**Kick-off: drive and ball-handling base for our league robots**

Our university team needs a new omnidirectional wheeled base for its small-size-league soccer robots, with a dribbler, a flat kicker and a chip kicker. We field six robots and keep spares, so we need eight bases a year. Students build and repair them.

**Must fit**
- League rules: the complete robot fits a cylinder 180 mm across and 150 mm high. It may cover at most 20% of the ball seen from above. The ball is a golf ball, 43 mm and 46 g.
- The base itself stays under 75 mm high, loose leads not counted, to leave room for the deck.
- The electronics deck with battery and cover weighs 650 g. It stands on four M3 fixing points and will be cut to suit them. It supplies 11.1 V, and 200 V pulses for kicking.

**Must do**
- Drive at 2.5 m/s or more in any direction, and accelerate forwards at 4 m/s² on carpet.
- Kick the ball flat at 7 m/s or more. The league caps it at 8 m/s.
- Chip the ball so that it flies at least 1.2 m.
- Take passes of up to 8 m/s on the dribbler, and keep the ball while backing away at 2 m/s².
- Weigh no more than 1.6 kg without the deck.

**Conditions**
Indoor carpet with loose fibres, matches of two ten-minute halves, frequent collisions. The dribbler suffers most, so two students with hand tools must be able to swap it in five minutes.

**Cost**
Material, bought parts and any tooling together should stay under €1,500 a base at eight a year. Workshop hours are not charged. How and where the pieces are made is open.

## Design

**What fills the circle**

The 180 mm circle decides most of this. Wheels, motors, two kickers and a mouth for the ball all want the same floor. At the limits the robot weighs 1.6 + 0.65 = 2.25 kg.

Three wheels would be cheaper, but the third would stand at the back on the centre line. The flat kicker needs that line: its plunger, drawn back, reaches 83.5 mm behind the centre. So I use four wheels, two at ±135° and two at ±57°. Front wheels at ±45° would bring the hub's corner to 33 mm from the centre line, where the dribbler's cheek stands at 35.5 to 40.5 mm. At 57° that corner is at 46 mm.

**Driving**

With these angles the forward force is 2 × (sin 57° + sin 135°) = 3.1 times one wheel's. So 4 m/s² takes 2.25 × 4 / 3.1 = 2.9 N at each rim, or 0.077 N m at a 26.5 mm radius. A flat 30 W brushless motor gives 0.055 N m, so direct drive falls short. A bought planetary gearhead costs money four times over. Only 15 mm of extra length would also push a rear rotor's edge to within about 10 mm of the centre line, into the 27 mm kick coil.

I therefore put a 72-tooth internal ring on the wheel and a 20-tooth pinion on the motor, module 0.5. The ratio is 3.6, the centres are only 13 mm apart, and the motor's top stays 53 mm above the carpet. The wheel gets about 0.18 N m after losses. At 4,000 rpm the rim runs at 4,000 / 3.6 × 2π × 0.0265 / 60 = 3.1 m/s, which is the robot's speed in its slowest direction.

One 8 mm milled mount carries both the motor and the pressed-in axle, so the gear centres come from one piece. The hub runs on two 685 bearings. Fifteen aluminium rollers lie in slots in its face, each with a stock O-ring as its tyre. Moulded tyres would need a tool for 480 a year. The price is a ripple: the axle rises and falls by 0.56 mm as the contact passes from roller to roller.

**Two kickers, one above the other**

The chip plunger must push low, under the ball, and the flat kicker must hit near the ball's centre at 21.5 mm. Two round 27 mm coils stacked would put the upper axis at 43 mm, level with the ball's top. So the chip coil is flat, 10.4 mm high, and sunk in an opening in the base plate. The kick axis then lies at 27 mm, and the head hangs 8 mm below it to meet the ball's centre. The blow is 5.5 mm off the plunger's axis; how far that bends its studs and the rod's spigot in the head is still to be worked out.

The flat kicker has 700 turns round an 11 mm plunger, a steel core between aluminium ends. I reckon on a mean pull of 75 N. Over the 23 mm before it meets the ball that is 1.7 J, and the 61 g plunger reaches 7.5 m/s. With a bounce of 0.85 the ball leaves at 61 / 107 × 7.5 × 1.85 = 7.9 m/s. A kick without a ball brings the full 2 J to the end stop. There a 14 mm collar meets a steel washer on a 7 mm TPU cushion, with a peak that I estimate at 2 kN. Two rubber bands pull the plunger home.

The chip coil gives a mean of 48 N over 15 mm, or 0.72 J. A ball at 4 m/s takes 0.37 J, so half may go into the scoop and losses. At 45° it would fly 4² / 9.81 = 1.6 m.

**Catching a pass**

A ball at 8 m/s brings 1.5 J. On a rigid dribbler only the silicone sleeve gives way, perhaps 1.5 mm, and the mean force is near 1 kN. So the dribbler frame rocks back 4° on two low pivots against rubber buffers. That adds 1.5 mm at the rod and halves the force to about 500 N. The frame is two 5 mm cheeks and an L-shaped cross bar, located by dowels because the 18.05 mm gear centres depend on them.

A 16 mm motor with a 4.4:1 gearhead lies above the rod and drives it through two equal brass gears. The rod gets 14 mN m, or 2.3 N at the sleeve. Holding the ball at 2 m/s² takes 0.046 × 2 = 0.09 N, so grip decides, not torque.

**Making eight a year**

No mould or die pays at this number. Plates, mounts and blocks are milled from 7075 aluminium: at a third of steel's density it keeps 3 mm plates and 5 mm cheeks within the mass limit. Shafts, pinions and the flat kicker's plunger are turned. The bobbins are phenolic, because a metal one would be a shorted turn. The sensor caps and the wire duct are printed in PA12, and the cushions are cut from tube. Motors, bearings, pins and all screws but the flat kicker's key screw are stock.

**Leads, assembly and service**

Each wheel motor's flat lead rises from its motor and hangs free until it is plugged into the deck. The wires of the light barrier across the mouth run in grooves in the cheeks and in a duct under the cross bar, away from the open gear. The chip coil's opening is closed below by a polycarbonate skid.

Wheel modules, kickers and dribbler are built on the bench. The kickers go on the base plate first, then the wheel modules, then the side plates with the four deck posts. The dribbler, scoop and pivot forks drop in last as one unit. They come out upwards after four screws from below, one elastic and three plugs.

**Check against the brief**

- 180 mm circle: to be tested on every base. By nominal sizes it is about 179.7 mm over the tyres when a roller stands level with the axle. That leaves 0.15 mm a side, which the tolerances of O-rings, mounts and base plate can use up. They must be added up, and the wheel modules set further in if needed.
- Ball cover: met with the dribbler frame at rest, 16% in the middle and up to 19% with the ball close to the gear, measured to a straight line across the robot's foremost points. The rod's gear is the foremost of them. Missed for the few milliseconds in which a hard pass holds the frame rocked back: the ball then comes further in, and the cover rises above 20%. Does the league count those milliseconds? Unless the team can show that it doesn't, the rod must sit lower before release, by an amount still to be worked out with the sleeve squeezed, and the kicker head must be redrawn with a lower stem to pass under it and a longer reach, because the ball then lies further forward.
- Height under 75 mm: met, 65.7 mm at the dribbler's upper gear and under 67 mm when it rocks. The posts end at 64 mm, so the deck must be cut back there. Up to the league's 150 mm, 83 mm are left for the deck and its cover.
- Deck: met, four M3 posts for 650 g. Its capacitors must be discharged before anyone handles the 200 V leads.
- Mass: to be tested. I estimate 1.45 kg, of which motors and coils are 0.44 kg.
- Speed: met by calculation, 3.1 m/s in the slowest direction at 4,000 rpm, about the motors' light-load speed on 11.1 V. The 2.5 m/s asked for takes 3,240 rpm, which leaves 19% for carpet drag, to be tested.
- Acceleration: the motors suffice. The tyres need a friction of 2.9 / 5.5 = 0.53 on carpet, to be tested.
- Flat kick and chip: 7.9 m/s and 1.6 m by estimate, both to be tested. If a kick passes the league's 8 m/s, the deck must shorten its pulse.
- Passes at 8 m/s: missed by calculation with the present bearings, to be tested with stronger ones, and my main doubt. Even the mean force of 500 N at mid-span bends the 6.35 mm rod to about 370 MPa, and a hit 15 mm nearer the gear does the same at the rod's 5 mm step. Annealed 303 stainless yields at about 240 MPa, so the rod is turned from 42CrMo4 bought hardened and tempered, which yields at 900 MPa or more. If the force rises evenly, its peak is twice the mean and bends the rod to about 740 MPa. But silicone stiffens as it is squeezed, and the sharp corner of the step adds stress of its own, so the rod is to be tested with repeated hits. The bearings fall short already at the mean force: 250 N is more than a 623 bearing's static rating. I plan for spare rods and bearings, but they are no cure. Before release the true peak force must be worked out, the rod checked against it and bearings of a higher static rating chosen for it; larger bearings would bring the cheeks forward and add to the ball cover. A hard hit can also throw the frame past its 4° stop, where the cross bar clears the front rotors by about 1 mm. How far it goes must be worked out, and the bar's bevelled ends cut back further if needed. The model has none of the changes that this list still asks for before release: it has the rod at its present height, the 623 bearings and the present kicker head.
- Keeping the ball: torque is ample, grip to be tested.
- Five-minute swap: to be tested. The deck must leave room above the dribbler, or come off first.
- Fibres: the gears are open and only the bearings have shields, so they need cleaning between matches. Whether they last both halves is to be tested; if not, they need covers.
- Heat in a match: a chip warms its coil by about 5 K, so the deck must allow only five in a row, then one in 40 s.
- Collisions: not shown. From straight ahead the dribbler's gear or sleeve takes the first blow, from the side or behind the base plate's edge, and at a wheel a tyre with its roller's 2 mm pin. The strength of the dribbler rod, the pins and the wheel axles in such blows must be worked out before release.
- Cost: not costed; all parts must be priced against the €1,500 before release. Cut gears instead of four gearheads, O-rings as tyres, stock bearings and no tooling serve it.

design.py (build123d, millimetres) builds the pieces and their assembly, and ends with product, the parts list, where each made piece names the folder of its shop programs. Its other words: bodies: what moves as one, the first standing still; joins: how the copies of a body hold; joints: a tree, each at 0 in the pose drawn; stops: copies that meet at the end of a range; couples: gears, screws, belts and cables; followers: pushed along until they touch; springs: their two ends; cables: drawn only; order: each copy with the way it comes from, and how far; show: about six seconds of the product at work; bends: pressed aside as the other moves; part_of: the larger machine; carries: the load of its use; yearly: how many are made in a year; spec: the ratings, loads, sizes and flows of such a product; drives: what moves each axis; tools: tool points with their payload; tolerances: datums, sizes and fits that matter, by piece. Part 1 of 3:

FILE: design.py
"""Omnidirectional base of a small-size-league soccer robot: four geared omni wheels, dribbler, flat kicker and chip kicker."""
from math import acos, atan2, cos, degrees, hypot, pi, radians, sin, sqrt, tan

from build123d import *


# ---------------------------------------------------------------- fasteners
CLEAR = {1.6: 1.8, 2: 2.4, 2.5: 2.9, 3: 3.4}  # clearance holes
PITCH = {1.6: 0.35, 2: 0.4, 2.5: 0.45, 3: 0.5, 4: 0.7, 8: 1}  # M8 is the fine thread
PAN_HEAD = {1.6: (3.2, 1.3), 2: (4, 1.6), 2.5: (5, 2.1), 3: (5.6, 2.4)}  # ISO 7045: across, high
SUNK_HEAD = 2.24  # ISO 10642: head diameter over thread diameter
TAP_DEPTH = {2: 4.8, 2.5: 5.8, 3: 5.8}  # full thread in a blind hole
PRESS, AXLE_PRESS = 0.02, 0.04  # interference of the dowel pins and of the wheel axles
LEAD_IN, SET_SCREW_L = 0.3, 3

# ---------------------------------------------------------------- wheel modules
# A module's places are (radius along its axle, distance from the axle toward the robot's flank).
FRONT_ANGLE, REAR_ANGLE = 57, 135
AXLE_Z, AXLE_SHIFT = 26.5, -2.3  # height of the axles; how far they pass beside the robot's centre
MOUNT_R, MOUNT_T = 57, 8  # inner face and thickness of a motor mount
MOTOR_SIDE, MOTOR_UP = 12, 5  # motor axis from the axle: 13 mm gear centres
MOUNT_TOP_HOLES, MOUNT_FOOT_HOLES = (0, 21), (-1, 19)
MOUNT_FOOT, MOUNT_HEAD, MOUNT_BELLY = (-6, 24), (-4.5, 25.5), (-7.5, 30)  # widths of a mount
MOTOR_D, MOTOR_FLANGE_D, MOTOR_FLANGE_T, MOTOR_GAP, MOTOR_L = 43, 42, 4.2, 1.9, 15.8
MOTOR_PCD, MOTOR_PILOT_D, MOTOR_PILOT_H, MOTOR_SHAFT_D = 22, 16, 2, 4  # flange of a 45 mm flat motor
MOTOR_BOARD_T, MOTOR_BOARD_TOP, MOTOR_BOSS_D, MOTOR_BOSS_H, MOTOR_VENT = 0.6, 17, 8, 1, (2, 15, 200)  # vent: size, radius, angle
STUB_FLANGE_D, STUB_STEP_D, STUB_D, STUB_L = 13.5, 5.5, 4, 13
MODULE, BACKLASH, PINION_TEETH, RING_TEETH = 0.5, 0.04, 20, 72
PINION_R, PINION_W, PINION_HUB_D, PINION_HOLE = 65.5, 5, 8, 12
HUB_R, HUB_D, HUB_W, COVER_T, RING_T = 71.5, 46, 9.5, 2, 3.5
SPIGOT_D, SPIGOT_H, HUB_BOSS_D, HUB_BOSS_H, HUB_LIP_D = 38, 0.6, 14, 1.5, 9.6
RING_PCD, RING_HOLE_D, RING_THREAD, COVER_PCD, WHEEL_SCREWS = 41.5, 2.2, 5.2, 19, 5  # cover screws and threads
ROLLERS, ROLLER_R, ROLLER_D, ROLLER_W, ROLLER_BORE = 15, 20.5, 10.4, 3.4, 2.1
TYRE_BORE, TYRE_CORD = 8, 2.5
TYRE_SEAT = 8.4  # stretches the tyre by 5%
SLOT_W, SLOT_R, SLOT_DEPTH = 3.7, 13.2, 8
PIN_D, PIN_L, PIN_SEAT_W, PIN_SEAT_L = 2, 6, 2.05, 7.2
WHEEL_BEARING = (5, 11, 5, 6.9)  # 685: bore, outside, width, inner ring's outside
AXLE_D, AXLE_SEAT, AXLE_SHOULDER_D = 8, 5, 6.5
WASHER_D, WASHER_T, WASHER_BOSS_H = 12, 1, 2.3

# ---------------------------------------------------------------- plates and posts
BASE_Z, BASE_T, BASE_R, BASE_NOTCH_R, BASE_NOTCH = 2, 3, 88.5, 66, 26
BASE_FRONT, PRONG_X, PRONG_Y = 42, 67, 30.8
DECK_Z = BASE_Z + BASE_T
SIDE_Z, SIDE_T, SIDE_R, SIDE_TAIL_R = 47, 3, 84, 85.8
STRIP_R, SIDE_NOTCH, SIDE_BAY, SIDE_END, SIDE_TAIL_Y = 65.5, 23.5, 36.3, -7, 14.8
SIDE_HOLE, SIDE_HOLE_D = (-8.3, 77.2), 6
POSTS, POST_D, POST_H, POST_SINK_D = ((-28, 69.5), (11, 73.3)), 8, 14, 4
PILLAR, PILLAR_D, PILLAR_COLLAR_D, PILLAR_COLLAR_H = (-80.5, 17.5), 6, 7, 2
SPARE_HOLES = ((4, 21.6), (6.3, 37.6), (13.6, 33.2), (-11.3, 35.5), (-16, 29.4), (-7.3, 81.8))  # for encoder brackets and cover
SPARE_D, HOOK_HOLE, HOOK_HOLE_D = 3.4, (-74, 18.7), 2.5
TIE_SLOT, TIE_SLOT_SIZE = (4, 54.2), (12, 2)
OPENING_W, OPENING_R, CROSS_SLOT_X, CROSS_SLOT_SIZE = 32, 1.3, -20.3, (37, 2.5)
SKID, SKID_R, SKID_T, SKID_PLAY = ((-30, 19.3), (12, 19.3), (17, 8)), 2.5, 0.5, 0.15  # left corners of the skid's rebate

# ---------------------------------------------------------------- flat kicker
KICK_Z, KICK_STROKE, PLUNGER_D = 27, 27, 11
BLOCK_H = 34.5
GUIDE_X, GUIDE_T, GUIDE_W = -48, 12.5, 21  # x of the rear face
GUIDE_RECESS_D, GUIDE_SCREW_X, GUIDE_SCREW_Y = 19, 3.5, 6  # screws from the rear face
STOP_D, STOP_BORE, STOP_T, KICK_CUSHION = 18.8, 11.3, 2, (17, 13, 7)  # cushion: outside, bore, length
SUPPORT_X, SUPPORT_T, SUPPORT_W, SUPPORT_TOP_Y = 13, 8.5, 40, 12.5
SUPPORT_SCREW_Y, SUPPORT_SIDE_Z = 17, (12, 24)
RETURN_CUSHION, RETURN_SEAT_D, RETURN_SEAT = (17, 13, 2.5), 18.5, 1.5
BOBBIN_BORE, BOBBIN_D, BOBBIN_NECK_D, BOBBIN_NECK, BOBBIN_FLANGE = 11.2, 14.3, 18, 2.5, 1.5
COIL_D, TAPE_T, TAPE_W = 27, 0.2, 9
TAIL_X, TAIL_FLANGE, TAIL_NECK, TAIL_COLLAR, TAIL_SHANK = -83.5, 3.5, 5, 1.5, 2
TAIL_D = 14  # the stop collar is as wide as the flange, for a broad ledge on the washer
CORE_L, STUD_D, STUD_L, STUD_RELIEF_R, STUD_TAP = 51.5, 8, 9, 1, 10.5
ROD_SPIGOT_D, ROD_SPIGOT_L, SOCKET_L, CROSS_PIN_X = 8, 10, 11.5, 5
KEY_D, KEY_W, KEY_DEPTH, KEY_PLAY = 3, 3.1, 2.8, 0.3
KEY_THREAD, KEY_THREAD_L, KEY_RELIEF = 4, 6.8, 1.5
KEY_HEAD, KEY_SEAT, KEY_SLOT = (5.5, 2.3), (5.8, 2.5), (1.2, 1.1)  # each across and deep
HEAD_W, HEAD_X, HEAD_HOLLOW, HEAD_PLATE_T, HEAD_DROP = 48, (12.5, 20), 2, 7.5, 8
STEM_W, STEM_H, STEM_L = 15, 14, 15.5
BAND_W, BAND_T = 2.4, 1.2

# ---------------------------------------------------------------- chip kicker
CHIP_Z, CHIP_T, CHIP_W, CHIP_STROKE, CHIP_GAP = 7.75, 3.2, 22, 15, 0.25
CHIP_PLAY, CHIP_WALL, CHIP_SIDE, CHIP_TONGUE_W = 0.15, 0.7, 1, 14.5  # the bobbin
CHIP_X, CHIP_FLANGE, CHIP_WINDING, CHIP_TAPE_T, CHIP_EAR = -25, 1, 2.6, 0.15, 2.5
CHIP_LEAD_AT, CHIP_LEAD_HOLE_D = (13.5, 3.7), 1
CHIP_CORE_L, CHIP_TAIL_W, CHIP_TAIL_L, CHIP_POCKET_W, CHIP_POCKET, TUNNEL_R = 28, 16, 6, 17.4, 4, 1.25
CHIP_HEAD_W, CHIP_HEAD_L = 38, 4
LOBE_D, LOBE_NECK, LOBE_X, GLUE_GAP = 8, 5, 5.5, 0.04
ANCHOR_X, ANCHOR_D, ANCHOR_H, ANCHOR_HEAD_D, ANCHOR_HEAD_H = 31, 6, 9, 9, 1
CHIP_BAND, CHIP_CUSHION = (1, 1.4), (12, 5.8, 4.5)  # the elastic's section; the cushion's outside, bore and length

# ---------------------------------------------------------------- dribbler and scoop: x and z are measured from the pivot
PIVOT_X, PIVOT_Z, PIVOT_D, PIVOT_BORE, ROCK = 48, 28, 3, 3.1, 4
CHEEK_Y, CHEEK_T, CHEEK_NOSE, CHEEK_ARM, CHEEK_FOOT, CHEEK_HEEL = 35.5, 5, 23, 20, 16, -6.5
ARCH_X, ARCH_H, SOLE_BAND = (-5, 14), 0.5, 0.05  # relief in a cheek's sole; tolerance of the sole and of the fork's floor
BAR_X, BAR_T, BAR_TOP, BAR_BEVEL, LEDGE_X, LEDGE_Z, LEDGE_T = -13.5, 5, 32, 2.5, 4.5, 14, 5
BAR_END_BEVEL, BAR_END_L = 4.5, 7  # clears the front rotors when a hard pass throws the frame against its stops
BAR_SCREWS = ((BAR_X + BAR_T / 2, 29), (-4.5, LEDGE_Z + LEDGE_T / 2), (2, LEDGE_Z + LEDGE_T / 2))
BAR_DOWELS = ((BAR_X + BAR_T / 2, 25), ((BAR_SCREWS[1][0] + BAR_SCREWS[2][0]) / 2, LEDGE_Z + LEDGE_T / 2))
DOWEL_D, DOWEL_L, DOWEL_OUT, DOWEL_PLAY, DOWEL_ROOM = 2, 8, 2.5, 0.02, 1.2
BAR_WINDOWS, BAR_WINDOW_Z, BAR_WINDOW_H = ((-12, 2), (9, 28)), 27, 4.5
BAR_SPARE_Y, BAR_SPARE_D, BAR_NOTCH_Y, BAR_NOTCH_W, BAR_NOTCH = (-15, 5.5), 2.5, -25.4, 3.3, 2.5
ROD_AT, ROD_D, ROD_SEAT_D, ROD_FLOAT, SLEEVE_D, SLEEVE_L = (17, 12), 6.35, 5, 0.1, 12, 48  # rod and sleeve
ROD_BEARING, ROD_BEARING_LIP_D = (3, 10, 4, 5.2), 8.6  # 623
GEAR_TEETH, GEAR_W, GEAR_Y, GEAR_HUB_D, GEAR_HUB_L, GEAR_LEAN, FLAT_DEPTH, FLAT_W = 36, 3.5, -32, 9, 4, 26, 0.25, 3.175
GEAR_CENTRES = GEAR_TEETH * MODULE + 0.05  # set apart by the play of the dowels
SPINNER_AT = (ROD_AT[0] - GEAR_CENTRES * sin(radians(GEAR_LEAN)), ROD_AT[1] + GEAR_CENTRES * cos(radians(GEAR_LEAN)))
SPINNER_D, SPINNER_L, SPINNER_HEAD_L, SPINNER_CAP_L, SPINNER_SHAFT_D, SPINNER_SHAFT_L = 16, 55, 15.5, 9.5, 3, 11.5
SPINNER_PILOT_D, SPINNER_PILOT_H, SPINNER_PCD = 7, 1.5, 13  # face of a 16 mm gearhead
BRACKET_Y, BRACKET_T, BRACKET_EAR_T, BRACKET_R, BRACKET_SCREW_Z = -24, 7, 3.5, 9, (22, 28.3)
FORK_Y, FORK_X, FORK_TOP, FORK_TOE, FORK_PLAY = (30.5, 44.2), (-6, 5), 7, 18, 0.2
FORK_SCREWS = ((-1.5, 38), (13.5, 35.5))
SCOOP_W, SCOOP_ARM_T, SCOOP_EYE_D, SCOOP_HEEL, SCOOP_LIP, SCOOP_SOLE, SCOOP_TOP, SCOOP_KNEE = 60.6, 4.3, 9, -2, 21.5, -25.5, -18, -15
SCOOP_SWING, SCOOP_LUG, STOP_PIN_R, STOP_PIN_ANGLE, NOTCH_PLAY = 40, (-11.5, -3.5), 9, 255, 0.3  # the scoop's upper stop
SCOOP_WINDOW, SCOOP_WINDOW_AT, SCOOP_WINDOW_R = (9.5, 19), (6.75, 14.5), 3.5  # lighten the blade
SCOOP_CUSHION = (7, 2.8, 4)  # outside, bore, length
HOOK_X, HOOK_SHANK_D, HOOK_SHANK_L, HOOK_PRESS, HOOK_D, HOOK_H, HOOK_HEAD_D = 3, 3, 6, 0.03, 4, 3, 8  # for the scoop's elastic
BEAM_AT, BEAM_D, LEAD_HOLE_DROP, LEAD_HOLE_D, WIRE_PITCH, GROMMET_BORE = (18, -7), 4.2, 5, 4, 1.27, 3.4  # light barrier
PAD_RELIEF, PAD_RELIEF_DEPTH = (6, 10.4, 1.7), 1.1  # keeps the cheek off a sensor board's pads
WIREWAY, WIREWAY_OUT = ((4.5, -12), (3, 12.5)), ((7, 15.5), (7, 22))  # from the lead hole to the duct, and on to the left cheek's top
WIREWAY_W, WIREWAY_DEPTH, WIREWAY_R = 3, 2, 3.5
DUCT_X, DUCT_H, DUCT_FLOOR, DUCT_PLAY, DUCT_SCREW = (-7.5, 5.5), 2.8, 1, 0.2, (-4.5, 13.5)
CAP_W, CAP_TOP, CAP_BOTTOM, CAP_T, CAP_SCREWS, CAP_ROOM = 10.4, 13.5, -11, 4.2, ((-2.25, 10.5), (2.25, 10.5)), 3.2
CAP_HOLE, CAP_HOLE_D = (0, -6), 3
BOARD_W, BOARD_Z, BOARD_T, BOARD_PLAY = 7.4, (-7.2, 7.4), 1, 0.25

# ---------------------------------------------------------------- buffer bar: x from the support's rear face, z from the base plate
ARM_T, ARM_STEP_X, ARM_STEP_Z, BUFFER_BAR_X, BUFFER_BAR_T, BUFFER_BAR_Z = 5, -8.5, 19, 14.5, 5, (37, 48)
BUFFER_SCREW_Z = (39.7, 45.3)
BUFFER_D, BUFFER_H, BUFFER_POCKET_D, BUFFER_Y, BUFFER_Z = 8, 6, 8.6, 7.5, 42.5

# ---------------------------------------------------------------- flat tails: (x, y, z, heading of the width) above their roots
TAIL_W, TAIL_T, TAIL_FLARE, TAIL_END_L, TAIL_STIFFENER = 11, 0.3, 2.5, 9, 3.5
TAIL_SHIFT = {"LF": 3, "LR": 4.5, "RR": 1.5, "RF": 4}  # toward the flank
TAIL_WAY = {
    "LF": ((16.5, 50, 63, -28), (14.8, 49.2, 75, -20), (13.2, 47.4, 92, -15), (12.4, 46.4, 101, -15), (11.6, 45.4, 110, -15)),
    "LR": ((-26.2, 47.6, 63, 50), (-25.6, 48.4, 75, 60), (-25.3, 47.4, 93, 66), (-25.2, 46.8, 102, 66), (-25.1, 46.2, 111, 66)),
    "RR": ((-30.2, -47, 57, -43), (-36.1, -56.1, 61, -34), (-44.1, -71.3, 68, -27), (-51.3, -84.7, 76, -24), (-55.1, -92, 80.5, -24)),
    "RF": ((16, -48.5, 60, 33), (11.9, -41.5, 70, 32), (3.7, -34.2, 83, 30), (-2.6, -29, 94, 32), (-7.1, -24, 102, 34)),
}
RIBBON_W, RIBBON_WAY = 5, ((47.2, 37.5, 63, 85), (44.7, 38.5, 74, 72), (42.8, 39, 88, 68), (42.7, 39, 99, 66), (42.7, 39, 108, 66))

# ---------------------------------------------------------------- ways of the loose wires
KICK_LEADS = (((-31.5, -4.5, 39.7), (-33.6, -5, 41), (-39, -3.7, 42), (-43.7, 3.3, 44), (-47, 11.5, 47), (-49, 28.7, 54), (-53.4, 40.4, 58), (-61, 53.7, 58), (-68.5, 64, 56),
               (-93, 73.6, 48)), ((2, -6.5, 38.8), (7, -7.3, 41.3), (17, -8.6, 45), (21.8, -12, 52), (27, -19, 56), (30.5, -25, 56), (31.5, -28, 54.5)))
# from the rear flange on
CHIP_LEADS = (((-35, -14.5, 8.5), (-45, -17, 8.5), (-54, -18, 8.5), (-61, -11.5, 8.5), (-70, -9, 8.5)), ((-35, 14.5, 8.5), (-45, 14, 8.5), (-60, 11, 8.5), (-70, 8, 8.5)))
CHIP_SLEEVES = (((-83, -7, 7.5), (-90, -20, 8), (-97, -23, 5), (-106, -24, 2)), ((-82, 5.5, 9), (-88, 5.2, 12), (-91.6, 7.5, 12), (-94, 13, 12), (-93.4, 20.7, 12), (-89, 25, 12)))
WIRE_D, WIRE_STEP, SENSOR_RISE = 0.7, 0.8, ((54, 39.5, 50.8), (50.5, 42.3, 54))  # from the left cheek to the dribbler's lead
PHASE_D, PHASE_STEP, PHASE_PCD, PHASE_ANGLES = 1.2, 1.3, 11, (195, 212, 229)  # the dribbler's phase wires
PHASE_BEHIND, SENSOR_BEHIND, SENSOR_ASIDE = 1.2, 1.9, 5.3  # from the dribbler's flat lead
SENSOR_PLUG, PHASE_PLUG, PHASE_PLUG_Z = (6, 2.8, 5), (9.9, 3.9, 14), 114

# ---------------------------------------------------------------- sizes that follow
WHEELS = {"LF": (FRONT_ANGLE, 1), "LR": (REAR_ANGLE, -1), "RR": (-REAR_ANGLE, 1), "RF": (-FRONT_ANGLE, -1)}  # angle, hand
MOUNT_MID = MOUNT_R + MOUNT_T / 2
ROLLER_Z = HUB_W - PIN_D / 2
TOOTH_ANGLE = 180 / ROLLERS
WHEEL_TURN = 90 + TOOTH_ANGLE - degrees(acos((AXLE_Z - TYRE_CORD / 2) / (ROLLER_R + (TYRE_BORE + TYRE_CORD) / 2)))  # a tyre rests on the floor
BEARING_Z = HUB_W - 2 * WHEEL_BEARING[2]
AXLE_R = MOUNT_R + MOUNT_T - AXLE_SEAT
AXLE_L = HUB_R + HUB_W - 0.2 - AXLE_R
AXLE_STEP = HUB_R + BEARING_Z - AXLE_R
COIL_X = GUIDE_X + GUIDE_T
COIL_L = SUPPORT_X - COIL_X
KEY_X = SUPPORT_X + SUPPORT_T / 2
TAIL_L = TAIL_FLANGE + TAIL_NECK + TAIL_COLLAR + TAIL_SHANK
ROD_X = TAIL_X + TAIL_L + CORE_L
RETURN_X = SUPPORT_X + SUPPORT_T - RETURN_SEAT
HEAD_AT = RETURN_X + RETURN_CUSHION[2]
ROD_L = HEAD_AT - ROD_X
KEYWAY = (KEY_X - ROD_X - KICK_STROKE - 6, KEY_X - ROD_X + 3)  # runs on past both ends of the stroke, while the cushions give
STOP_X = TAIL_X + TAIL_L - TAIL_SHANK + KICK_STROKE
GUIDE_RECESS = STOP_X + STOP_T + KICK_CUSHION[2] - GUIDE_X
GUIDE_SEAT = GUIDE_T - GUIDE_RECESS
CHIP_L = SUPPORT_X - CHIP_X
CHIP_REAR_X = COIL_X - CHIP_POCKET
CHIP_JOINT_X = CHIP_REAR_X + CHIP_CORE_L
CHIP_BLADE_L = PIVOT_X + SCOOP_HEEL - CHIP_JOINT_X
STOP_PIN = tuple(STOP_PIN_R * f(radians(STOP_PIN_ANGLE)) for f in (cos, sin))
CHIP_SLOT = (CHIP_W + 2 * CHIP_PLAY, CHIP_T + 2 * CHIP_PLAY)
CHIP_TUBE = (CHIP_SLOT[0] + 2 * CHIP_SIDE, CHIP_SLOT[1] + 2 * CHIP_WALL)
CHIP_TUBE_L = SUPPORT_X + SUPPORT_T - CHIP_REAR_X
TUNNEL_W, TUNNEL_Z = CHIP_TUBE[0] + 2 * CHIP_GAP, CHIP_Z + CHIP_TUBE[1] / 2
KEY_Z = TUNNEL_Z + KEY_SEAT[1]
KEY_L = KICK_Z - PLUNGER_D / 2 + KEY_DEPTH - KEY_PLAY - KEY_Z
BUFFER_SEAT = BUFFER_H - (PIVOT_X + BAR_X - SUPPORT_X - BUFFER_BAR_X - BUFFER_BAR_T)
CHEEK_OUT = CHEEK_Y + CHEEK_T
LEAD_HOLE = (BEAM_AT[0], BEAM_AT[1] - LEAD_HOLE_DROP)
CHANNEL = (WIREWAY[-1][0], LEDGE_Z - (DUCT_H - DUCT_FLOOR) / 2)
SPINNER_Y = BRACKET_Y + BRACKET_EAR_T
RIBBON_ROOT = (PIVOT_X + SPINNER_AT[0] - 4, SPINNER_Y + SPINNER_L + RIBBON_W / 2, PIVOT_Z + SPINNER_AT[1])
BAND_X = {side: TAIL_X + TAIL_FLANGE + (TAIL_NECK + side * BAND_W) / 2 for side in (1, -1)}
FORK_SOLE = DECK_Z - PIVOT_Z
UP = (Align.CENTER, Align.CENTER, Align.MIN)
DOWN = (Align.CENTER, Align.CENTER, Align.MAX)


# ================================================================ helpers
def polar(r, angle):
    return r * cos(radians(angle)), r * sin(radians(angle))


def ring_of(diameter, count, start=0):
    return [polar(diameter / 2, start + 360 / count * k) for k in range(count)]


def both_sides(points):
    return [(x, side * y) for side in (1, -1) for x, y in points]


def plan(wheel, radius, aside):
    """x, y of a place on a wheel's module."""
    angle, hand = WHEELS[wheel]
    (ax, ay), (bx, by) = polar(radius, angle), polar(hand * (aside + AXLE_SHIFT), angle + 90)
    return ax + bx, ay + by


def rim(wheel, circle, aside):
    """Where a line beside a wheel's axle meets a circle about the robot's centre."""
    return plan(wheel, sqrt(circle**2 - (aside + AXLE_SHIFT) ** 2), aside)


def outline(corners, arcs=None):
    """A face through corners (x, y) or (x, y, fillet); arcs gives the radius of the side that starts at a corner."""
    with BuildSketch() as sketch:
        with BuildLine():
            for k, (a, b) in enumerate(zip(corners, corners[1:] + corners[:1])):
                RadiusArc(a[:2], b[:2], arcs[k]) if arcs and k in arcs else Line(a[:2], b[:2])
        make_face()
        for x, y, radius in (c for c in corners if len(c) == 3):
            fillet(sketch.vertices().sort_by_distance((x, y, 0))[0], radius)
    face = sketch.face()
    return face if face.normal_at().Z > 0 else -face


def mirrored(half):
    """A face from the corners of its +y half."""
    return outline(half + [(x, -y, *r) for x, y, *r in half[::-1]])


def turned(profile, arcs=None):
    """The half section of a turned piece, from (diameter, z) corners."""
    return Plane.XZ * outline([(d / 2, z) for d, z in profile], arcs)


def drilled(diameter, depth):
    """A blind hole with its drill's point, from z = 0 downward."""
    return Solid.revolve(turned([(0, 0), (diameter, 0), (diameter, -depth), (0, -depth - diameter / 2 * tan(radians(20)))]), 360, Axis.Z)


def hole_depth(size, thread=None):
    """Depth of the tapping drill's full diameter."""
    return (thread or TAP_DEPTH[size]) + 1.6 * PITCH[size]


def tapped(size, thread=None):
    """A blind tapped hole from z = 0 downward, the thread at its major diameter."""
    thread, core, depth = thread or TAP_DEPTH[size], size - PITCH[size], hole_depth(size, thread)
    section = [(0, 0), (size, 0), (size, -thread), (core, -thread), (core, -depth), (0, -depth - core / 2 * tan(radians(20)))]
    return Solid.revolve(turned(section), 360, Axis.Z)


def facing(origin, direction, turn=0):
    """A place whose z axis points along direction; x lies level, then is turned about z."""
    way = Vector(direction)
    level = Vector(0, 0, 1).cross(way) if abs(way.Z) < 0.9 else Vector(1, 0, 0)
    return Plane(origin, level, way).location * Rot(0, 0, turn)


def flank(teeth, thickness, start, tip):
    """(radius, half angle) up one flank of a 20 degree involute tooth."""
    pitch = MODULE * teeth / 2
    base = pitch * cos(radians(20))
    involute = lambda r: tan(acos(base / r)) - acos(base / r)
    half = lambda r: degrees(thickness / 2 / pitch + involute(pitch) - involute(max(r, base)))
    return [(r, half(r)) for r in (start, pitch, tip)]


def toothed(teeth, inner=False):
    """Section of a spur gear with round roots, or of the opening in an internal gear; a tooth (there, a gap) lies on +x."""
    pitch, step = MODULE * teeth / 2, 360 / teeth
    root, start, tip = (pitch + MODULE * k for k in ((-0.9, -0.9, 1.25) if inner else (-1.25, -0.9, 1)))
    side = flank(teeth, pi * MODULE / 2 + (BACKLASH if inner else -BACKLASH), start, tip)
    edges = []
    for k in range(teeth):
        rise, fall = ([polar(r, k * step + way * a) for r, a in side] for way in (-1, 1))
        edges += [Edge.make_three_point_arc(*points) for points in (
            rise, (rise[-1], polar(tip, k * step), fall[-1]), fall[::-1], (fall[0], polar(root, (k + 0.5) * step), polar(start, (k + 1) * step - side[0][1])))]
    return Face(Wire(edges))


# ================================================================ hole patterns
MOTOR_HOLES = ring_of(MOTOR_PCD, 3, 30)
RING_HOLES = ring_of(RING_PCD, WHEEL_SCREWS, TOOTH_ANGLE)
COVER_HOLES = ring_of(COVER_PCD, WHEEL_SCREWS, TOOTH_ANGLE)
SPINNER_HOLES = ring_of(SPINNER_PCD, 3, 90)
MOUNT_FEET = [plan(wheel, MOUNT_MID, aside) for wheel in WHEELS for aside in MOUNT_FOOT_HOLES]
KICKER_FEET = both_sides([(GUIDE_X + GUIDE_SCREW_X, GUIDE_SCREW_Y), (KEY_X, SUPPORT_SCREW_Y)])
FORK_FEET = both_sides([(PIVOT_X + x, y) for x, y in FORK_SCREWS])
BASE_SCREWS = KICKER_FEET + FORK_FEET + both_sides([PILLAR]) + MOUNT_FEET + [(ANCHOR_X, 0)]
BAR_SPARES = [(BAR_X, y, z) for y in BAR_SPARE_Y for z in BRACKET_SCREW_Z]
SIDE_SCREWS = [PILLAR] + [plan(wheel, MOUNT_MID, aside) for wheel in ("LF", "LR") for aside in MOUNT_TOP_HOLES]


# ================================================================ frame
def skid_rebate():
    return mirrored([(x, y, SKID_R) for x, y in SKID])


def make_base_plate():
    """Origin: the robot's centre, on the underside."""
    half = [(BASE_FRONT, PRONG_Y, 3.3), (PRONG_X, PRONG_Y, 2), (PRONG_X, plan("LF", BASE_NOTCH_R, -BASE_NOTCH)[1], 3), (*plan("LF", BASE_NOTCH_R, -BASE_NOTCH), 4),
            (*plan("LF", BASE_NOTCH_R, BASE_NOTCH), 4), (*rim("LF", BASE_R, BASE_NOTCH), 8), (*rim("LR", BASE_R, BASE_NOTCH), 8),
            (*plan("LR", BASE_NOTCH_R, BASE_NOTCH), 4), (*plan("LR", BASE_NOTCH_R, -BASE_NOTCH), 4), (*rim("LR", BASE_R, -BASE_NOTCH), 8)]
    shape = outline(half + [(x, -y, r) for x, y, r in half[::-1]], {5: -BASE_R, 9: -BASE_R, 13: -BASE_R})
    rebate = skid_rebate()
    with BuildPart() as plate:
        with BuildSketch():
            add(shape)
            with Locations((CHIP_X + CHIP_L / 2, 0)):  # the chip coil is sunk in this opening
                RectangleRounded(CHIP_L + 2 * CHIP_GAP, OPENING_W, OPENING_R, mode=Mode.SUBTRACT)
            with Locations((CROSS_SLOT_X, 0)):
                SlotOverall(*CROSS_SLOT_SIZE, rotation=90, mode=Mode.SUBTRACT)
            for side in (1, -1):
                with Locations((TIE_SLOT[0], side * TIE_SLOT[1])):
                    SlotOverall(*TIE_SLOT_SIZE, rotation=side * FRONT_ANGLE, mode=Mode.SUBTRACT)
        extrude(amount=BASE_T)
        extrude(rebate, SKID_T, mode=Mode.SUBTRACT)
        with Locations(*[facing((x, y, 0), (0, 0, -1)) for x, y in BASE_SCREWS]):
            CounterSinkHole(CLEAR[3] / 2, 3 * SUNK_HEAD / 2, counter_sink_angle=90)
        with Locations(*both_sides(SPARE_HOLES)):
            Hole(SPARE_D / 2)
        with Locations(*both_sides([HOOK_HOLE])):
            Hole(HOOK_HOLE_D / 2)
    return plate.part


def make_coil_skid():
    """Insulating floor under the chip coil, bonded flush into the base plate's underside."""
    rebate = skid_rebate()
    with BuildPart() as skid:
        with BuildSketch():
            add(rebate)
            offset(amount=-SKID_PLAY)
        extrude(amount=SKID_T)
    return skid.part


def make_side_plate():
    """The left one; turned over, it is the right one."""
    shape = outline([(-sqrt(SIDE_TAIL_R**2 - SIDE_TAIL_Y**2), SIDE_TAIL_Y, 2.5), (SIDE_TAIL_Y - MOUNT_R * sqrt(2), SIDE_TAIL_Y, 6),
                     (*plan("LR", MOUNT_R, SIDE_BAY), 3), (*plan("LF", MOUNT_R, SIDE_BAY), 5), (*plan("LF", MOUNT_R, SIDE_END), 1), (*plan("LF", STRIP_R, SIDE_END), 1),
                     (*plan("LF", STRIP_R, SIDE_NOTCH), 2.5), (*rim("LF", SIDE_R, SIDE_NOTCH), 7), (*rim("LR", SIDE_R, SIDE_NOTCH), 7),
                     (*plan("LR", STRIP_R, SIDE_NOTCH), 2.5), (*plan("LR", STRIP_R, -SIDE_NOTCH), 2.5), (*rim("LR", SIDE_TAIL_R, -SIDE_NOTCH), 8)],
                    {7: -SIDE_R, 11: -SIDE_TAIL_R})
    with BuildPart() as plate:
        extrude(shape, SIDE_T)
        with Locations(*SIDE_SCREWS, *POSTS):
            Hole(CLEAR[3] / 2)
        with Locations(SIDE_HOLE):
            Hole(SIDE_HOLE_D / 2)
    return plate.part


def pillar_profile():
    height, c = SIDE_Z - DECK_Z, LEAD_IN
    return [(PILLAR_D - 2 * c, 0), (PILLAR_D, c), (PILLAR_D, height - PILLAR_COLLAR_H), (PILLAR_COLLAR_D, height - PILLAR_COLLAR_H), (PILLAR_COLLAR_D, height)]


def make_pillar():
    profile = pillar_profile()
    section, hole = turned([(0, 0), *profile, (0, profile[-1][1])]), tapped(3)
    with BuildPart() as pillar:
        revolve(section, Axis.Z)
        with Locations((0, 0, profile[-1][1]), facing((0, 0, 0), (0, 0, -1))):
            add(hole, mode=Mode.SUBTRACT)
    return pillar.part


def make_deck_post():
    """Tapped M3 right through: the electronics deck stands on it."""
    with BuildPart() as post:
        Cylinder(POST_D / 2, POST_H, align=UP)
        chamfer(post.edges().filter_by(GeomType.CIRCLE), LEAD_IN)
        with Locations((0, 0, POST_H)):
            CounterSinkHole(3 / 2, POST_SINK_D / 2, counter_sink_angle=90)
    return post.part


def headed(neck_d, head_d, height):
    """The top of a post that keeps an elastic."""
    neck = height - ANCHOR_HEAD_H
    return [(neck_d, neck), (head_d - 2 * LEAD_IN, neck), (head_d, neck + LEAD_IN), (head_d, height - LEAD_IN), (head_d - 2 * LEAD_IN, height)]


def anchor_profile():
    return [(ANCHOR_D - 2 * LEAD_IN, 0), (ANCHOR_D, LEAD_IN), *headed(ANCHOR_D, ANCHOR_HEAD_D, ANCHOR_H)]


def make_anchor_post():
    """Holds the scoop's elastic, and the cushion that stops the chip plunger."""
    section, hole = turned([(0, 0), *anchor_profile(), (0, ANCHOR_H)]), tapped(3)
    with BuildPart() as post:
        revolve(section, Axis.Z)
        with Locations(facing((0, 0, 0), (0, 0, -1))):
            add(hole, mode=Mode.SUBTRACT)
    return post.part


def tube(outside, bore, length):
    with BuildPart() as piece:
        Cylinder(outside / 2, length, align=UP)
        Hole(bore / 2)
    return piece.part


# ================================================================ wheel module
def motor_mount(hand):
    """Origin: the axle, on the motor's face; y is up and z points to the wheel."""
    foot, top = DECK_Z - AXLE_Z, SIDE_Z - AXLE_Z
    corners = [(MOUNT_FOOT[0], foot), (MOUNT_FOOT[1], foot), (MOUNT_FOOT[1], -12, 6), (MOUNT_BELLY[1], -3, 12), (MOUNT_BELLY[1], 12, 12), (MOUNT_HEAD[1], top),
               (MOUNT_HEAD[0], top), (MOUNT_BELLY[0], 4, 20)]
    shape, hole = outline([(hand * x, *rest) for x, *rest in corners]), tapped(3)
    motor = (hand * MOTOR_SIDE, MOTOR_UP)
    with BuildPart() as mount:
        extrude(shape, MOUNT_T)
        with Locations(facing((*motor, 0), (0, 0, -1))):
            CounterBoreHole(PINION_HOLE / 2, MOTOR_PILOT_D / 2, MOTOR_PILOT_H + 0.2)
        with Locations((0, 0, MOUNT_T)):
            Cylinder(AXLE_D / 2, AXLE_SEAT, align=DOWN, mode=Mode.SUBTRACT)
        mouths = [e for e in mount.edges().filter_by(GeomType.CIRCLE) if e.is_closed and (round(2 * e.radius), round(e.center().Z)) in ((AXLE_D, MOUNT_T), (MOTOR_PILOT_D, 0))]
        chamfer(mouths, LEAD_IN)
        with Locations(facing((0, 0, 0), (0, 0, -1)), *[Pos(motor[0] + x, motor[1] + y, MOUNT_T) for x, y in MOTOR_HOLES]):
            CounterSinkHole(CLEAR[3] / 2, 3 * SUNK_HEAD / 2, counter_sink_angle=90)
        with Locations(*[facing((hand * x, top, MOUNT_T / 2), (0, 1, 0)) for x in MOUNT_TOP_HOLES], *[facing((hand * x, foot, MOUNT_T / 2), (0, -1, 0)) for x in MOUNT_FOOT_HOLES]):
            add(hole, mode=Mode.SUBTRACT)
    return mount.part


def make_motor_mount_a():
    return motor_mount(1)


def make_motor_mount_b():
    return motor_mount(-1)


def axle_profile():
    seat, journal, c = AXLE_D + AXLE_PRESS, WHEEL_BEARING[0], LEAD_IN
    return [(seat - 2 * c, 0), (seat, c), (seat, AXLE_STEP - 2), (AXLE_SHOULDER_D, AXLE_STEP - 1), (AXLE_SHOULDER_D, AXLE_STEP), (journal, AXLE_STEP),
            (journal, AXLE_L - c), (journal - 2 * c, AXLE_L)]


def make_wheel_axle():
    section, hole = turned([(0, 0), *axle_profile(), (0, AXLE_L)]), tapped(3)
    with BuildPart() as axle:
        revolve(section, Axis.Z)
        with Locations((0, 0, AXLE_L), facing((0, 0, 0), (0, 0, -1))):
            add(hole, mode=Mode.SUBTRACT)
    return axle.part


def make_wheel_washer():
    with BuildPart() as washer:
        Cylinder(AXLE_SHOULDER_D / 2, WASHER_BOSS_H, align=UP)
        with Locations((0, 0, WASHER_BOSS_H)):
            Cylinder(WASHER_D / 2, WASHER_T, align=UP)
        Hole(CLEAR[3] / 2)
    return washer.part


def roller_slots():
    with BuildSketch() as slots:
        with PolarLocations(SLOT_R + HUB_D / 4, ROLLERS):
            SlotOverall(HUB_D / 2, SLOT_W)
    return slots.sketch


def make_wheel_hub():
    """Origin: the face that the ring gear lies on."""
    bore, c = WHEEL_BEARING[1], LEAD_IN
    section = turned([(HUB_LIP_D, -HUB_BOSS_H), (HUB_BOSS_D, -HUB_BOSS_H), (HUB_BOSS_D, -SPIGOT_H), (SPIGOT_D - 0.04, -SPIGOT_H), (SPIGOT_D - 0.04, 0), (HUB_D, 0),
                      (HUB_D, HUB_W), (bore + 2 * c, HUB_W), (bore, HUB_W - c), (bore, BEARING_Z), (HUB_LIP_D, BEARING_Z)])
    slots, hole, deep_hole = roller_slots(), tapped(2), tapped(2, RING_THREAD)
    with BuildPart() as hub:
        revolve(section, Axis.Z)
        with BuildSketch(Plane.XY.offset(HUB_W)):
            add(slots)
        extrude(amount=-SLOT_DEPTH, mode=Mode.SUBTRACT)
        with BuildSketch(Plane.XY.offset(HUB_W)):  # seats of the roller pins
            with PolarLocations(ROLLER_R, ROLLERS):
                SlotOverall(PIN_SEAT_L, PIN_SEAT_W, rotation=90)
        extrude(amount=-PIN_D, mode=Mode.SUBTRACT)
        with Locations(*[(x, y, HUB_W) for x, y in COVER_HOLES]):
            add(hole, mode=Mode.SUBTRACT)
        with Locations(*[facing((x, y, 0), (0, 0, -1)) for x, y in RING_HOLES]):
            add(deep_hole, mode=Mode.SUBTRACT)
    return hub.part


def make_wheel_cover():
    slots = roller_slots()
    with BuildPart() as cover:
        with BuildSketch():
            Circle(HUB_D / 2)
            Circle(HUB_LIP_D / 2, mode=Mode.SUBTRACT)
            add(slots, mode=Mode.SUBTRACT)
        extrude(amount=COVER_T)
        with Locations(*[(x, y, COVER_T) for x, y in COVER_HOLES]):
            CounterSinkHole(CLEAR[2] / 2, 2 * SUNK_HEAD / 2, counter_sink_angle=90)
    return cover.part


def make_ring_gear():
    """Origin: the face that lies on the hub."""
    opening = toothed(RING_TEETH, inner=True)
    with BuildPart() as ring:
        with BuildSketch():
            Circle(HUB_D / 2)
            add(opening, mode=Mode.SUBTRACT)
        extrude(amount=-RING_T)
        Cylinder(SPIGOT_D / 2, SPIGOT_H + 0.1, align=DOWN, mode=Mode.SUBTRACT)
        with Locations(*RING_HOLES):
            Hole(RING_HOLE_D / 2)
    return ring.part


def make_roller():
    with BuildPart() as roller:
        Cylinder(ROLLER_D / 2, ROLLER_W)
        Torus((TYRE_SEAT + TYRE_CORD) / 2, TYRE_CORD / 2, mode=Mode.SUBTRACT)
        Hole(ROLLER_BORE / 2)
    return roller.part


def spur_gear(teeth, width, hub, bore):
    """The set screw in its hub lies along +y."""
    section = toothed(teeth)
    with BuildPart() as gear:
        extrude(section, width, dir=(0, 0, 1))
        Cylinder(hub / 2, width + GEAR_HUB_L, align=UP)
        Hole(bore / 2)
        with Locations(facing((0, 0, width + GEAR_HUB_L / 2), (0, 1, 0))):
            Cylinder(2 / 2, hub, align=UP, mode=Mode.SUBTRACT)
    return gear.part


def make_pinion():
    return spur_gear(PINION_TEETH, PINION_W, PINION_HUB_D, MOTOR_SHAFT_D)


def stub_profile():
    return [(STUB_FLANGE_D, 0), (STUB_FLANGE_D, 1.5), (8, 2.8), (STUB_STEP_D, 4), (STUB_STEP_D, 6), (STUB_D, 6), (STUB_D, STUB_L - 0.5), (STUB_D - 1, STUB_L)]


def make_encoder_stub():
    """Bonded over the boss of a rotor; the encoder's disc goes on its 4 mm end."""
    seat = MOTOR_BOSS_D + GLUE_GAP
    section = turned([(0, MOTOR_BOSS_H + 0.1), (seat, MOTOR_BOSS_H + 0.1), (seat, 0), *stub_profile(), (0, STUB_L)])
    with BuildPart() as stub:
        revolve(section, Axis.Z)
    return stub.part


def make_motor_stator():
    """Flange, Hall board and twelve wound poles. Origin: the mounting face; z runs along the shaft."""
    with BuildPart() as stator:
        Cylinder(MOTOR_FLANGE_D / 2, MOTOR_FLANGE_T, align=DOWN)
        Cylinder(MOTOR_PILOT_D / 2 - 0.01, MOTOR_PILOT_H, align=UP)
        with BuildSketch(Plane.XY.offset(-MOTOR_FLANGE_T)):
            Circle(MOTOR_FLANGE_D / 2 - 2)
            with Locations((0, MOTOR_BOARD_TOP)):
                Rectangle(MOTOR_D, MOTOR_D, align=(Align.CENTER, Align.MIN), mode=Mode.SUBTRACT)
        extrude(amount=-MOTOR_BOARD_T)
        with BuildSketch(Plane.XY.offset(-MOTOR_FLANGE_T - MOTOR_BOARD_T)):
            Circle(9.5)
            with PolarLocations(13, 12):
                Rectangle(8.6, 4.4)
        extrude(amount=-8.8)
        Hole(MOTOR_SHAFT_D / 2 + 0.02)
        with Locations(*MOTOR_HOLES):
            Hole(3 / 2, MOTOR_FLANGE_T + MOTOR_BOARD_T)
    return stator.part


def make_motor_rotor():
    """Steel cup, sixteen magnets and shaft, about the stator's origin."""
    mouth, back, tip = -MOTOR_FLANGE_T - MOTOR_GAP, -MOTOR_L, PINION_R + PINION_W - MOUNT_R
    shaft = MOTOR_SHAFT_D / 2 - 0.005
    cup = Plane.XZ * outline([(0, tip), (shaft - LEAD_IN, tip), (shaft, tip - LEAD_IN), (shaft, back + 2), (5, back + 2), (5, back + 1.5),
                              (MOTOR_D / 2 - 1.4, back + 1.5), (MOTOR_D / 2 - 1.4, mouth), (MOTOR_D / 2, mouth), (MOTOR_D / 2, back, 1.6), (17.5, back), (17, back + 0.3),
                              (10.5, back + 0.3), (10, back), (MOTOR_BOSS_D / 2, back), (MOTOR_BOSS_D / 2, back - MOTOR_BOSS_H), (0, back - MOTOR_BOSS_H)])
    with BuildPart() as rotor:
        revolve(cup, Axis.Z)
        with BuildSketch(Plane.XY.offset(mouth - 0.5)):
            with PolarLocations(MOTOR_D / 2 - 2.3, 16):
                Rectangle(2.4, 6)
        extrude(amount=-7)
        with Locations((*polar(*MOTOR_VENT[1:]), back)):
            Cylinder(MOTOR_VENT[0] / 2, 1.5, align=UP, mode=Mode.SUBTRACT)
        with Locations((0, FLAT_DEPTH - MOTOR_SHAFT_D / 2, MOTOR_PILOT_H + 1)):  # flat for the pinion's set screw
            Box(MOTOR_SHAFT_D, MOTOR_SHAFT_D, tip, align=(Align.CENTER, Align.MAX, Align.MIN), mode=Mode.SUBTRACT)
    return rotor.part


def flat_lead(stations, width, side):
    """A flat flexible lead through stations (x, y, z, heading of its width); its plug end flares to one side and is stiffened. Origin: its root."""
    points = [Vector(s[:3]) - Vector(stations[0][:3]) for s in stations]
    ways = [points[1] - points[0]] * 2 + [(points[k + 1] - points[k]).normalized() + (points[k] - points[k - 1]).normalized() for k in range(2, len(points) - 2)]
    ways += [points[-1] - points[-2]] * 2
    planes = []
    for point, way, station in zip(points, ways, stations):
        way, across = way.normalized(), Vector(*polar(1, station[3]))
        planes.append(Plane(point, across - way * across.dot(way), way))
    planes[-1] = planes[-2].offset((points[-1] - points[-2]).length)
    with BuildPart() as lead:
        for plane in planes[:-1]:
            with BuildSketch(plane):
                Rectangle(width, TAIL_T)
        loft(ruled=True)
        end, wide = Plane(planes[-2].origin, planes[-2].x_dir * side, -planes[-2].y_dir * side), width / 2 + TAIL_FLARE
        with BuildSketch(end):
            Polygon((-width / 2, 0), (width / 2, 0), (wide, TAIL_FLARE), (wide, TAIL_END_L), (-width / 2, TAIL_END_L), align=None)
        extrude(amount=TAIL_T / 2, both=True)
        with Locations(end.location * Pos(TAIL_FLARE / 2, TAIL_END_L - TAIL_STIFFENER / 2)):
            Box(width + TAIL_FLARE, TAIL_STIFFENER, 2 * TAIL_T)
    return lead.part


def tail_root(wheel):
    return (*plan(wheel, MOUNT_R - MOTOR_FLANGE_T - MOTOR_BOARD_T / 2, MOTOR_SIDE + TAIL_SHIFT[wheel]), AXLE_Z + MOTOR_UP + MOTOR_BOARD_TOP)


def motor_tail(wheel):
    x, y, z = tail_root(wheel)
    heading = WHEELS[wheel][0] % 180 - 90
    return flat_lead([(x, y, z, heading), (x, y, z + 5.5, heading), *TAIL_WAY[wheel]], TAIL_W, -1 if WHEELS[wheel][0] > 0 else 1)


# ================================================================ flat kicker; the round pieces lie along their z
def make_guide_block():
    """Origin: the plunger's axis, on the rear face; y is up and z points forward."""
    foot, hole = DECK_Z - KICK_Z, tapped(3)
    with BuildPart() as block:
        with BuildSketch():
            with Locations((0, foot + BLOCK_H / 2)):
                Rectangle(GUIDE_W, BLOCK_H)
        extrude(amount=GUIDE_T)
        with Locations(facing((0, 0, 0), (0, 0, -1))):  # room for the stop washer and its cushion
            CounterBoreHole(BOBBIN_D / 2, GUIDE_RECESS_D / 2, GUIDE_RECESS)
        with BuildSketch(Plane.XY.offset(GUIDE_T)):  # takes the chip core's tail and holds its bobbin's tongue down
            with Locations((0, foot)):
                RectangleRounded(CHIP_POCKET_W, 2 * (TUNNEL_Z - DECK_Z), TUNNEL_R)
        extrude(amount=-CHIP_POCKET, mode=Mode.SUBTRACT)
        chamfer([e for e in block.edges().filter_by(GeomType.CIRCLE).group_by(Axis.Z)[-1] if e.is_closed], LEAD_IN)
        with Locations(*[facing((side * GUIDE_SCREW_Y, foot, GUIDE_SCREW_X), (0, -1, 0)) for side in (1, -1)]):
            add(hole, mode=Mode.SUBTRACT)
    return block.part


def make_stop_washer():
    """Spreads the blow of the tail's collar over the cushion."""
    return tube(STOP_D, STOP_BORE, STOP_T)


def make_kick_cushion():
    """Takes the 2 J of a kick without ball in 2.6 mm, with room to bulge."""
    return tube(*KICK_CUSHION)


def make_return_cushion():
    """The head comes home on it."""
    return tube(*RETURN_CUSHION)


def support_holes():
    """(place, direction out of the block) of its M3 holes."""
    foot, mid = DECK_Z - KICK_Z, SUPPORT_T / 2
    return [hole for side in (1, -1) for hole in [((side * SUPPORT_SCREW_Y, foot, mid), (0, -1, 0)), ((side * SUPPORT_TOP_Y, foot + BLOCK_H, mid), (0, 1, 0)),
                                                  *[((side * SUPPORT_W / 2, foot + z, mid), (side, 0, 0)) for z in SUPPORT_SIDE_Z]]]


def make_front_support():
    """Origin: the plunger's axis, on the rear face; y is up and z points forward."""
    foot, hole = DECK_Z - KICK_Z, tapped(3)
    with BuildPart() as support:
        with BuildSketch():
            with Locations((0, foot + BLOCK_H / 2)):
                Rectangle(SUPPORT_W, BLOCK_H)
            with Locations((0, foot)):  # holds the chip bobbin's nose down
                RectangleRounded(TUNNEL_W, 2 * (TUNNEL_Z - DECK_Z), TUNNEL_R, mode=Mode.SUBTRACT)
            Circle(BOBBIN_D / 2, mode=Mode.SUBTRACT)
        extrude(amount=SUPPORT_T)
        chamfer([e for e in support.edges().filter_by(GeomType.CIRCLE).group_by(Axis.Z)[0] if e.is_closed], LEAD_IN)
        with Locations(*[facing(*place) for place in support_holes()]):
            add(hole, mode=Mode.SUBTRACT)
        with Locations((0, 0, SUPPORT_T)):  # seat of the return cushion
            Cylinder(RETURN_SEAT_D / 2, RETURN_SEAT, align=DOWN, mode=Mode.SUBTRACT)
        with Locations(facing((0, TUNNEL_Z - KICK_Z, SUPPORT_T / 2), (0, -1, 0))):  # key screw
            CounterBoreHole(KEY_THREAD / 2, KEY_SEAT[0] / 2, KEY_SEAT[1], KICK_Z - TUNNEL_Z)
    return support.part


def key_profile():
    """From the tip to the head's underside."""
    c = (KEY_THREAD - KEY_D) / 2
    return [(KEY_D - 2 * LEAD_IN, -KEY_L), (KEY_D, LEAD_IN - KEY_L), (KEY_D, -KEY_THREAD_L), (KEY_THREAD, c - KEY_THREAD_L), (KEY_THREAD, -KEY_RELIEF),
            (KEY_D, -KEY_RELIEF), (KEY_D, 0)]


def make_key_screw():
    """Its plain tip runs in the plunger's keyway, at the depth that the head sets; unscrewed, it frees plunger and coil. Origin: under the head."""
    section = turned([(0, -KEY_L), *key_profile(), (KEY_HEAD[0], 0), KEY_HEAD, (0, KEY_HEAD[1])])
    with BuildPart() as screw:
        revolve(section, Axis.Z)
        with Locations((0, 0, KEY_HEAD[1])):
            Box(KEY_SEAT[0], *KEY_SLOT, align=DOWN, mode=Mode.SUBTRACT)
    return screw.part


def bobbin_profile():
    spigot, c, rear, front = BOBBIN_D - 0.04, LEAD_IN, -GUIDE_SEAT, RETURN_X - COIL_X
    left = [(spigot, 0), (BOBBIN_NECK_D, 0), (BOBBIN_NECK_D, BOBBIN_NECK), (COIL_D, BOBBIN_NECK), (COIL_D, BOBBIN_NECK + BOBBIN_FLANGE), (BOBBIN_D, BOBBIN_NECK + BOBBIN_FLANGE)]
    return [(spigot - 2 * c, rear), (spigot, rear + c), *left, *[(d, COIL_L - z) for d, z in left[::-1]], (spigot, front - c), (spigot - 2 * c, front)]


def make_kick_bobbin():
    """Its bore guides the plunger. Origin: the shoulder that meets the guide block."""
    profile = bobbin_profile()
    section = turned([(BOBBIN_BORE, profile[0][1]), *profile, (BOBBIN_BORE, profile[-1][1])])
    with BuildPart() as bobbin:
        revolve(section, Axis.Z)
        with Locations(facing((0, 0, KEY_X - COIL_X), (0, -1, 0))):
            Cylinder(KEY_W / 2, BOBBIN_D, align=UP, mode=Mode.SUBTRACT)
    return bobbin.part

def make_kick_winding():
    """700 turns of 25 AWG; between the white tapes, a wrap of clear tape draws the outer layer into bands."""
    length, start, bands = COIL_L - 2 * (BOBBIN_NECK + BOBBIN_FLANGE), TAPE_W - BOBBIN_FLANGE, 6
    step, crest, dip = (length - 2 * start) / bands, COIL_D / 2, 0.3
    corners = [(BOBBIN_D / 2, 0), (crest, 0), (crest, start), *[(crest - dip, start + step * k) for k in range(bands + 1)], (crest, length - start), (crest, length),
               (BOBBIN_D / 2, length)]
    section = Plane.XZ * outline(corners, {3 + k: -2 * step for k in range(bands)})
    with BuildPart() as winding:
        revolve(section, Axis.Z)
    return winding.part


def make_coil_tape():
    return tube(COIL_D + 2 * TAPE_T, COIL_D, TAPE_W)


def stud_tip():
    return [(STUD_D - 1.5, -STUD_L), (STUD_D, 0.75 - STUD_L)]


def studded(profile):
    """The half section of a piece with an M8 x 1 stud below z = 0; the thread's relief is a half round, against fatigue."""
    r = STUD_RELIEF_R
    return turned([(0, -STUD_L), *stud_tip(), (STUD_D, -2 * r), (STUD_D - 2 * r, -r), (STUD_D, 0), *profile, (0, profile[-1][1])], {3: r, 4: r})


def tail_profile():
    collar, neck = TAIL_SHANK + TAIL_COLLAR, TAIL_L - TAIL_FLANGE
    return [(PLUNGER_D - 2 * LEAD_IN, 0), (PLUNGER_D, LEAD_IN), (PLUNGER_D, TAIL_SHANK), (TAIL_D, TAIL_SHANK), (TAIL_D, collar), (PLUNGER_D, collar), (PLUNGER_D, neck),
            (TAIL_D, neck), (TAIL_D, TAIL_L - 0.5), (TAIL_D - 1, TAIL_L)]


def make_plunger_tail():
    section = studded(tail_profile())
    with BuildPart() as tail:
        revolve(section, Axis.Z)
    return tail.part


def make_plunger_core():
    """The magnetic part of the plunger."""
    hole = tapped(STUD_D, STUD_TAP)
    with BuildPart() as core:
        Cylinder(PLUNGER_D / 2, CORE_L, align=UP)
        chamfer(core.edges().filter_by(GeomType.CIRCLE), LEAD_IN)
        with Locations((0, 0, CORE_L), facing((0, 0, 0), (0, 0, -1))):
            add(hole, mode=Mode.SUBTRACT)
    return core.part


def rod_profile():
    spigot, end = ROD_SPIGOT_D - 0.03, ROD_L + ROD_SPIGOT_L
    return [(PLUNGER_D, 0), (PLUNGER_D, ROD_L), (spigot, ROD_L), (spigot, end - LEAD_IN), (spigot - 2 * LEAD_IN, end)]


def make_plunger_rod():
    """The non-magnetic front of the plunger; its keyway keeps the head level."""
    section = studded(rod_profile())
    with BuildPart() as rod:
        revolve(section, Axis.Z)
        with BuildSketch(Plane.XZ.offset(PLUNGER_D / 2 - KEY_DEPTH)):
            with Locations((0, sum(KEYWAY) / 2)):
                SlotOverall(KEYWAY[1] - KEYWAY[0], KEY_W, rotation=90)
        extrude(amount=KEY_DEPTH, mode=Mode.SUBTRACT)
        with Locations(facing((0, 0, ROD_L + CROSS_PIN_X), (1, 0, 0))):
            Hole(KEY_D / 2)
    return rod.part


def make_kicker_head():
    """Its face meets the ball 4 mm before the stroke ends. Origin: the plunger's axis, on the rear face."""
    (back, face), half, stem = HEAD_X, HEAD_W / 2, STEM_W / 2
    hollow = (half**2 + HEAD_HOLLOW**2) / (2 * HEAD_HOLLOW)
    plate = outline([(0, -stem), (back, -stem, 3.5), (back, -half, 1.5), (face, -half, 1), (face, half, 1), (back, half, 1.5), (back, stem, 3.5), (0, stem)], {3: hollow})
    socket = drilled(ROD_SPIGOT_D, SOCKET_L)
    with BuildPart() as head:
        extrude(Pos(0, 0, -HEAD_DROP) * plate, HEAD_PLATE_T)
        with Locations((0, 0, -HEAD_DROP)):
            Box(STEM_L, STEM_W, STEM_H, align=(Align.MIN, Align.CENTER, Align.MIN))
        with Locations(facing((0, 0, 0), (-1, 0, 0))):
            add(socket, mode=Mode.SUBTRACT)
        with Locations(facing((CROSS_PIN_X, 0, 0), (0, 1, 0))):
            Hole((KEY_D - PRESS) / 2)
    return head.part


def kick_elastic(side):
    """One of two level bands from the plunger's neck to the rear pillars, stretched 1.5 times at rest and 2.3 at full stroke. Origin: on the plunger's axis."""
    x, y = PILLAR[0] - BAND_X[side], side * PILLAR[1]
    with BuildPart() as band:
        for at, axis, d, way in (((0, 0, 0), (1, 0, 0), PLUNGER_D, side), ((x, y, 0), (0, 0, 1), PILLAR_D, -side)):
            ends = Plane(Vector(at) + (0, way * d / 4, 0), z_dir=(0, -way, 0))
            with BuildPart() as bight:
                with BuildSketch(Plane(at, z_dir=axis)):
                    Circle(d / 2 + BAND_T)
                    Circle(d / 2, mode=Mode.SUBTRACT)
                extrude(amount=BAND_W / 2, both=True)
                split(bight.part, ends)
        at_neck, at_pillar = band.faces().filter_by(Axis.Y).group_by(Axis.Y)[::side]
        for strand in zip(at_neck.sort_by(Axis.Z), at_pillar.sort_by(Axis.X)):
            loft(strand)
    return band.part


# ================================================================ chip kicker
def necked(length, width, neck):
    """A strip along +x whose first part is narrower, to enter the guide block."""
    return mirrored([(0, neck / 2, 0.5), (CHIP_TAIL_L, neck / 2, 1.7), (CHIP_TAIL_L, width / 2), (length, width / 2)])


def make_chip_bobbin():
    """One of two like channels, bonded rim to rim; its tongue lies in the guide block and its nose in the front support. Origin: the plunger's axis, at the rear."""
    shape = necked(CHIP_TUBE_L, CHIP_TUBE[0], CHIP_TONGUE_W)
    with BuildPart() as channel:
        extrude(shape, CHIP_TUBE[1] / 2)
        back = channel.edges().group_by(Axis.Z)[-1].sort_by(Axis.Y)
        fillet([back[0], back[-1]], CHIP_SIDE)
        Box(2 * CHIP_TUBE_L, *CHIP_SLOT, mode=Mode.SUBTRACT)
    return channel.part


def round_the_bobbin(build):
    """The bobbin's outside, grown by build: width, height and corner radius."""
    return CHIP_TUBE[0] + 2 * build, CHIP_TUBE[1] + 2 * build, CHIP_SIDE + build


def make_chip_flange():
    """Backs the whole taped winding; its ears rest on the base plate. Origin: the plunger's axis; y is up."""
    (width, height, _), deck = round_the_bobbin(CHIP_WINDING + CHIP_TAPE_T), DECK_Z - CHIP_Z
    side, ear = width / 2, width / 2 + CHIP_EAR
    half = [(side, -height / 2, 1), (side, deck, 0.85), (ear, deck), (ear, deck + CHIP_EAR, 1), (side, height / 2, 1)]
    shape = outline(half + [(-x, *rest) for x, *rest in half[::-1]])
    with BuildPart() as flange:
        with BuildSketch():
            add(shape)
            RectangleRounded(*round_the_bobbin(GLUE_GAP), mode=Mode.SUBTRACT)
            with Locations(*[(way * CHIP_LEAD_AT[0], CHIP_LEAD_AT[1]) for way in (1, -1)]):
                Circle(CHIP_LEAD_HOLE_D / 2, mode=Mode.SUBTRACT)
        extrude(amount=CHIP_FLANGE)
    return flange.part


def chip_layer(under, thickness):
    with BuildPart() as layer:
        with BuildSketch():
            RectangleRounded(*round_the_bobbin(under + thickness))
            RectangleRounded(*round_the_bobbin(under), mode=Mode.SUBTRACT)
        extrude(amount=CHIP_L - 2 * CHIP_FLANGE)
    return layer.part


def make_chip_winding():
    """350 turns of 25 AWG, 0.5 over the enamel, in five layers of 70; wound over a mandrel, pressed flat and varnished."""
    return chip_layer(0, CHIP_WINDING)


def make_chip_tape():
    return chip_layer(CHIP_WINDING, CHIP_TAPE_T)


def lobed_end(gap):
    """The chip blade's rear end with the lobe that locks into the core, grown by gap."""
    with BuildSketch() as end:
        Rectangle(CHIP_W, 2 * CHIP_W, align=(Align.MIN, Align.CENTER))
        Rectangle(LOBE_X, LOBE_NECK + 2 * gap, align=(Align.MAX, Align.CENTER))
        with Locations((-LOBE_X, 0)):
            Circle(LOBE_D / 2 + gap)
        fillet([v for v in end.vertices() if abs(v.Y) < LOBE_D / 2 and -LOBE_X < v.X <= 0.01], 1.3 - gap)
    return end.sketch
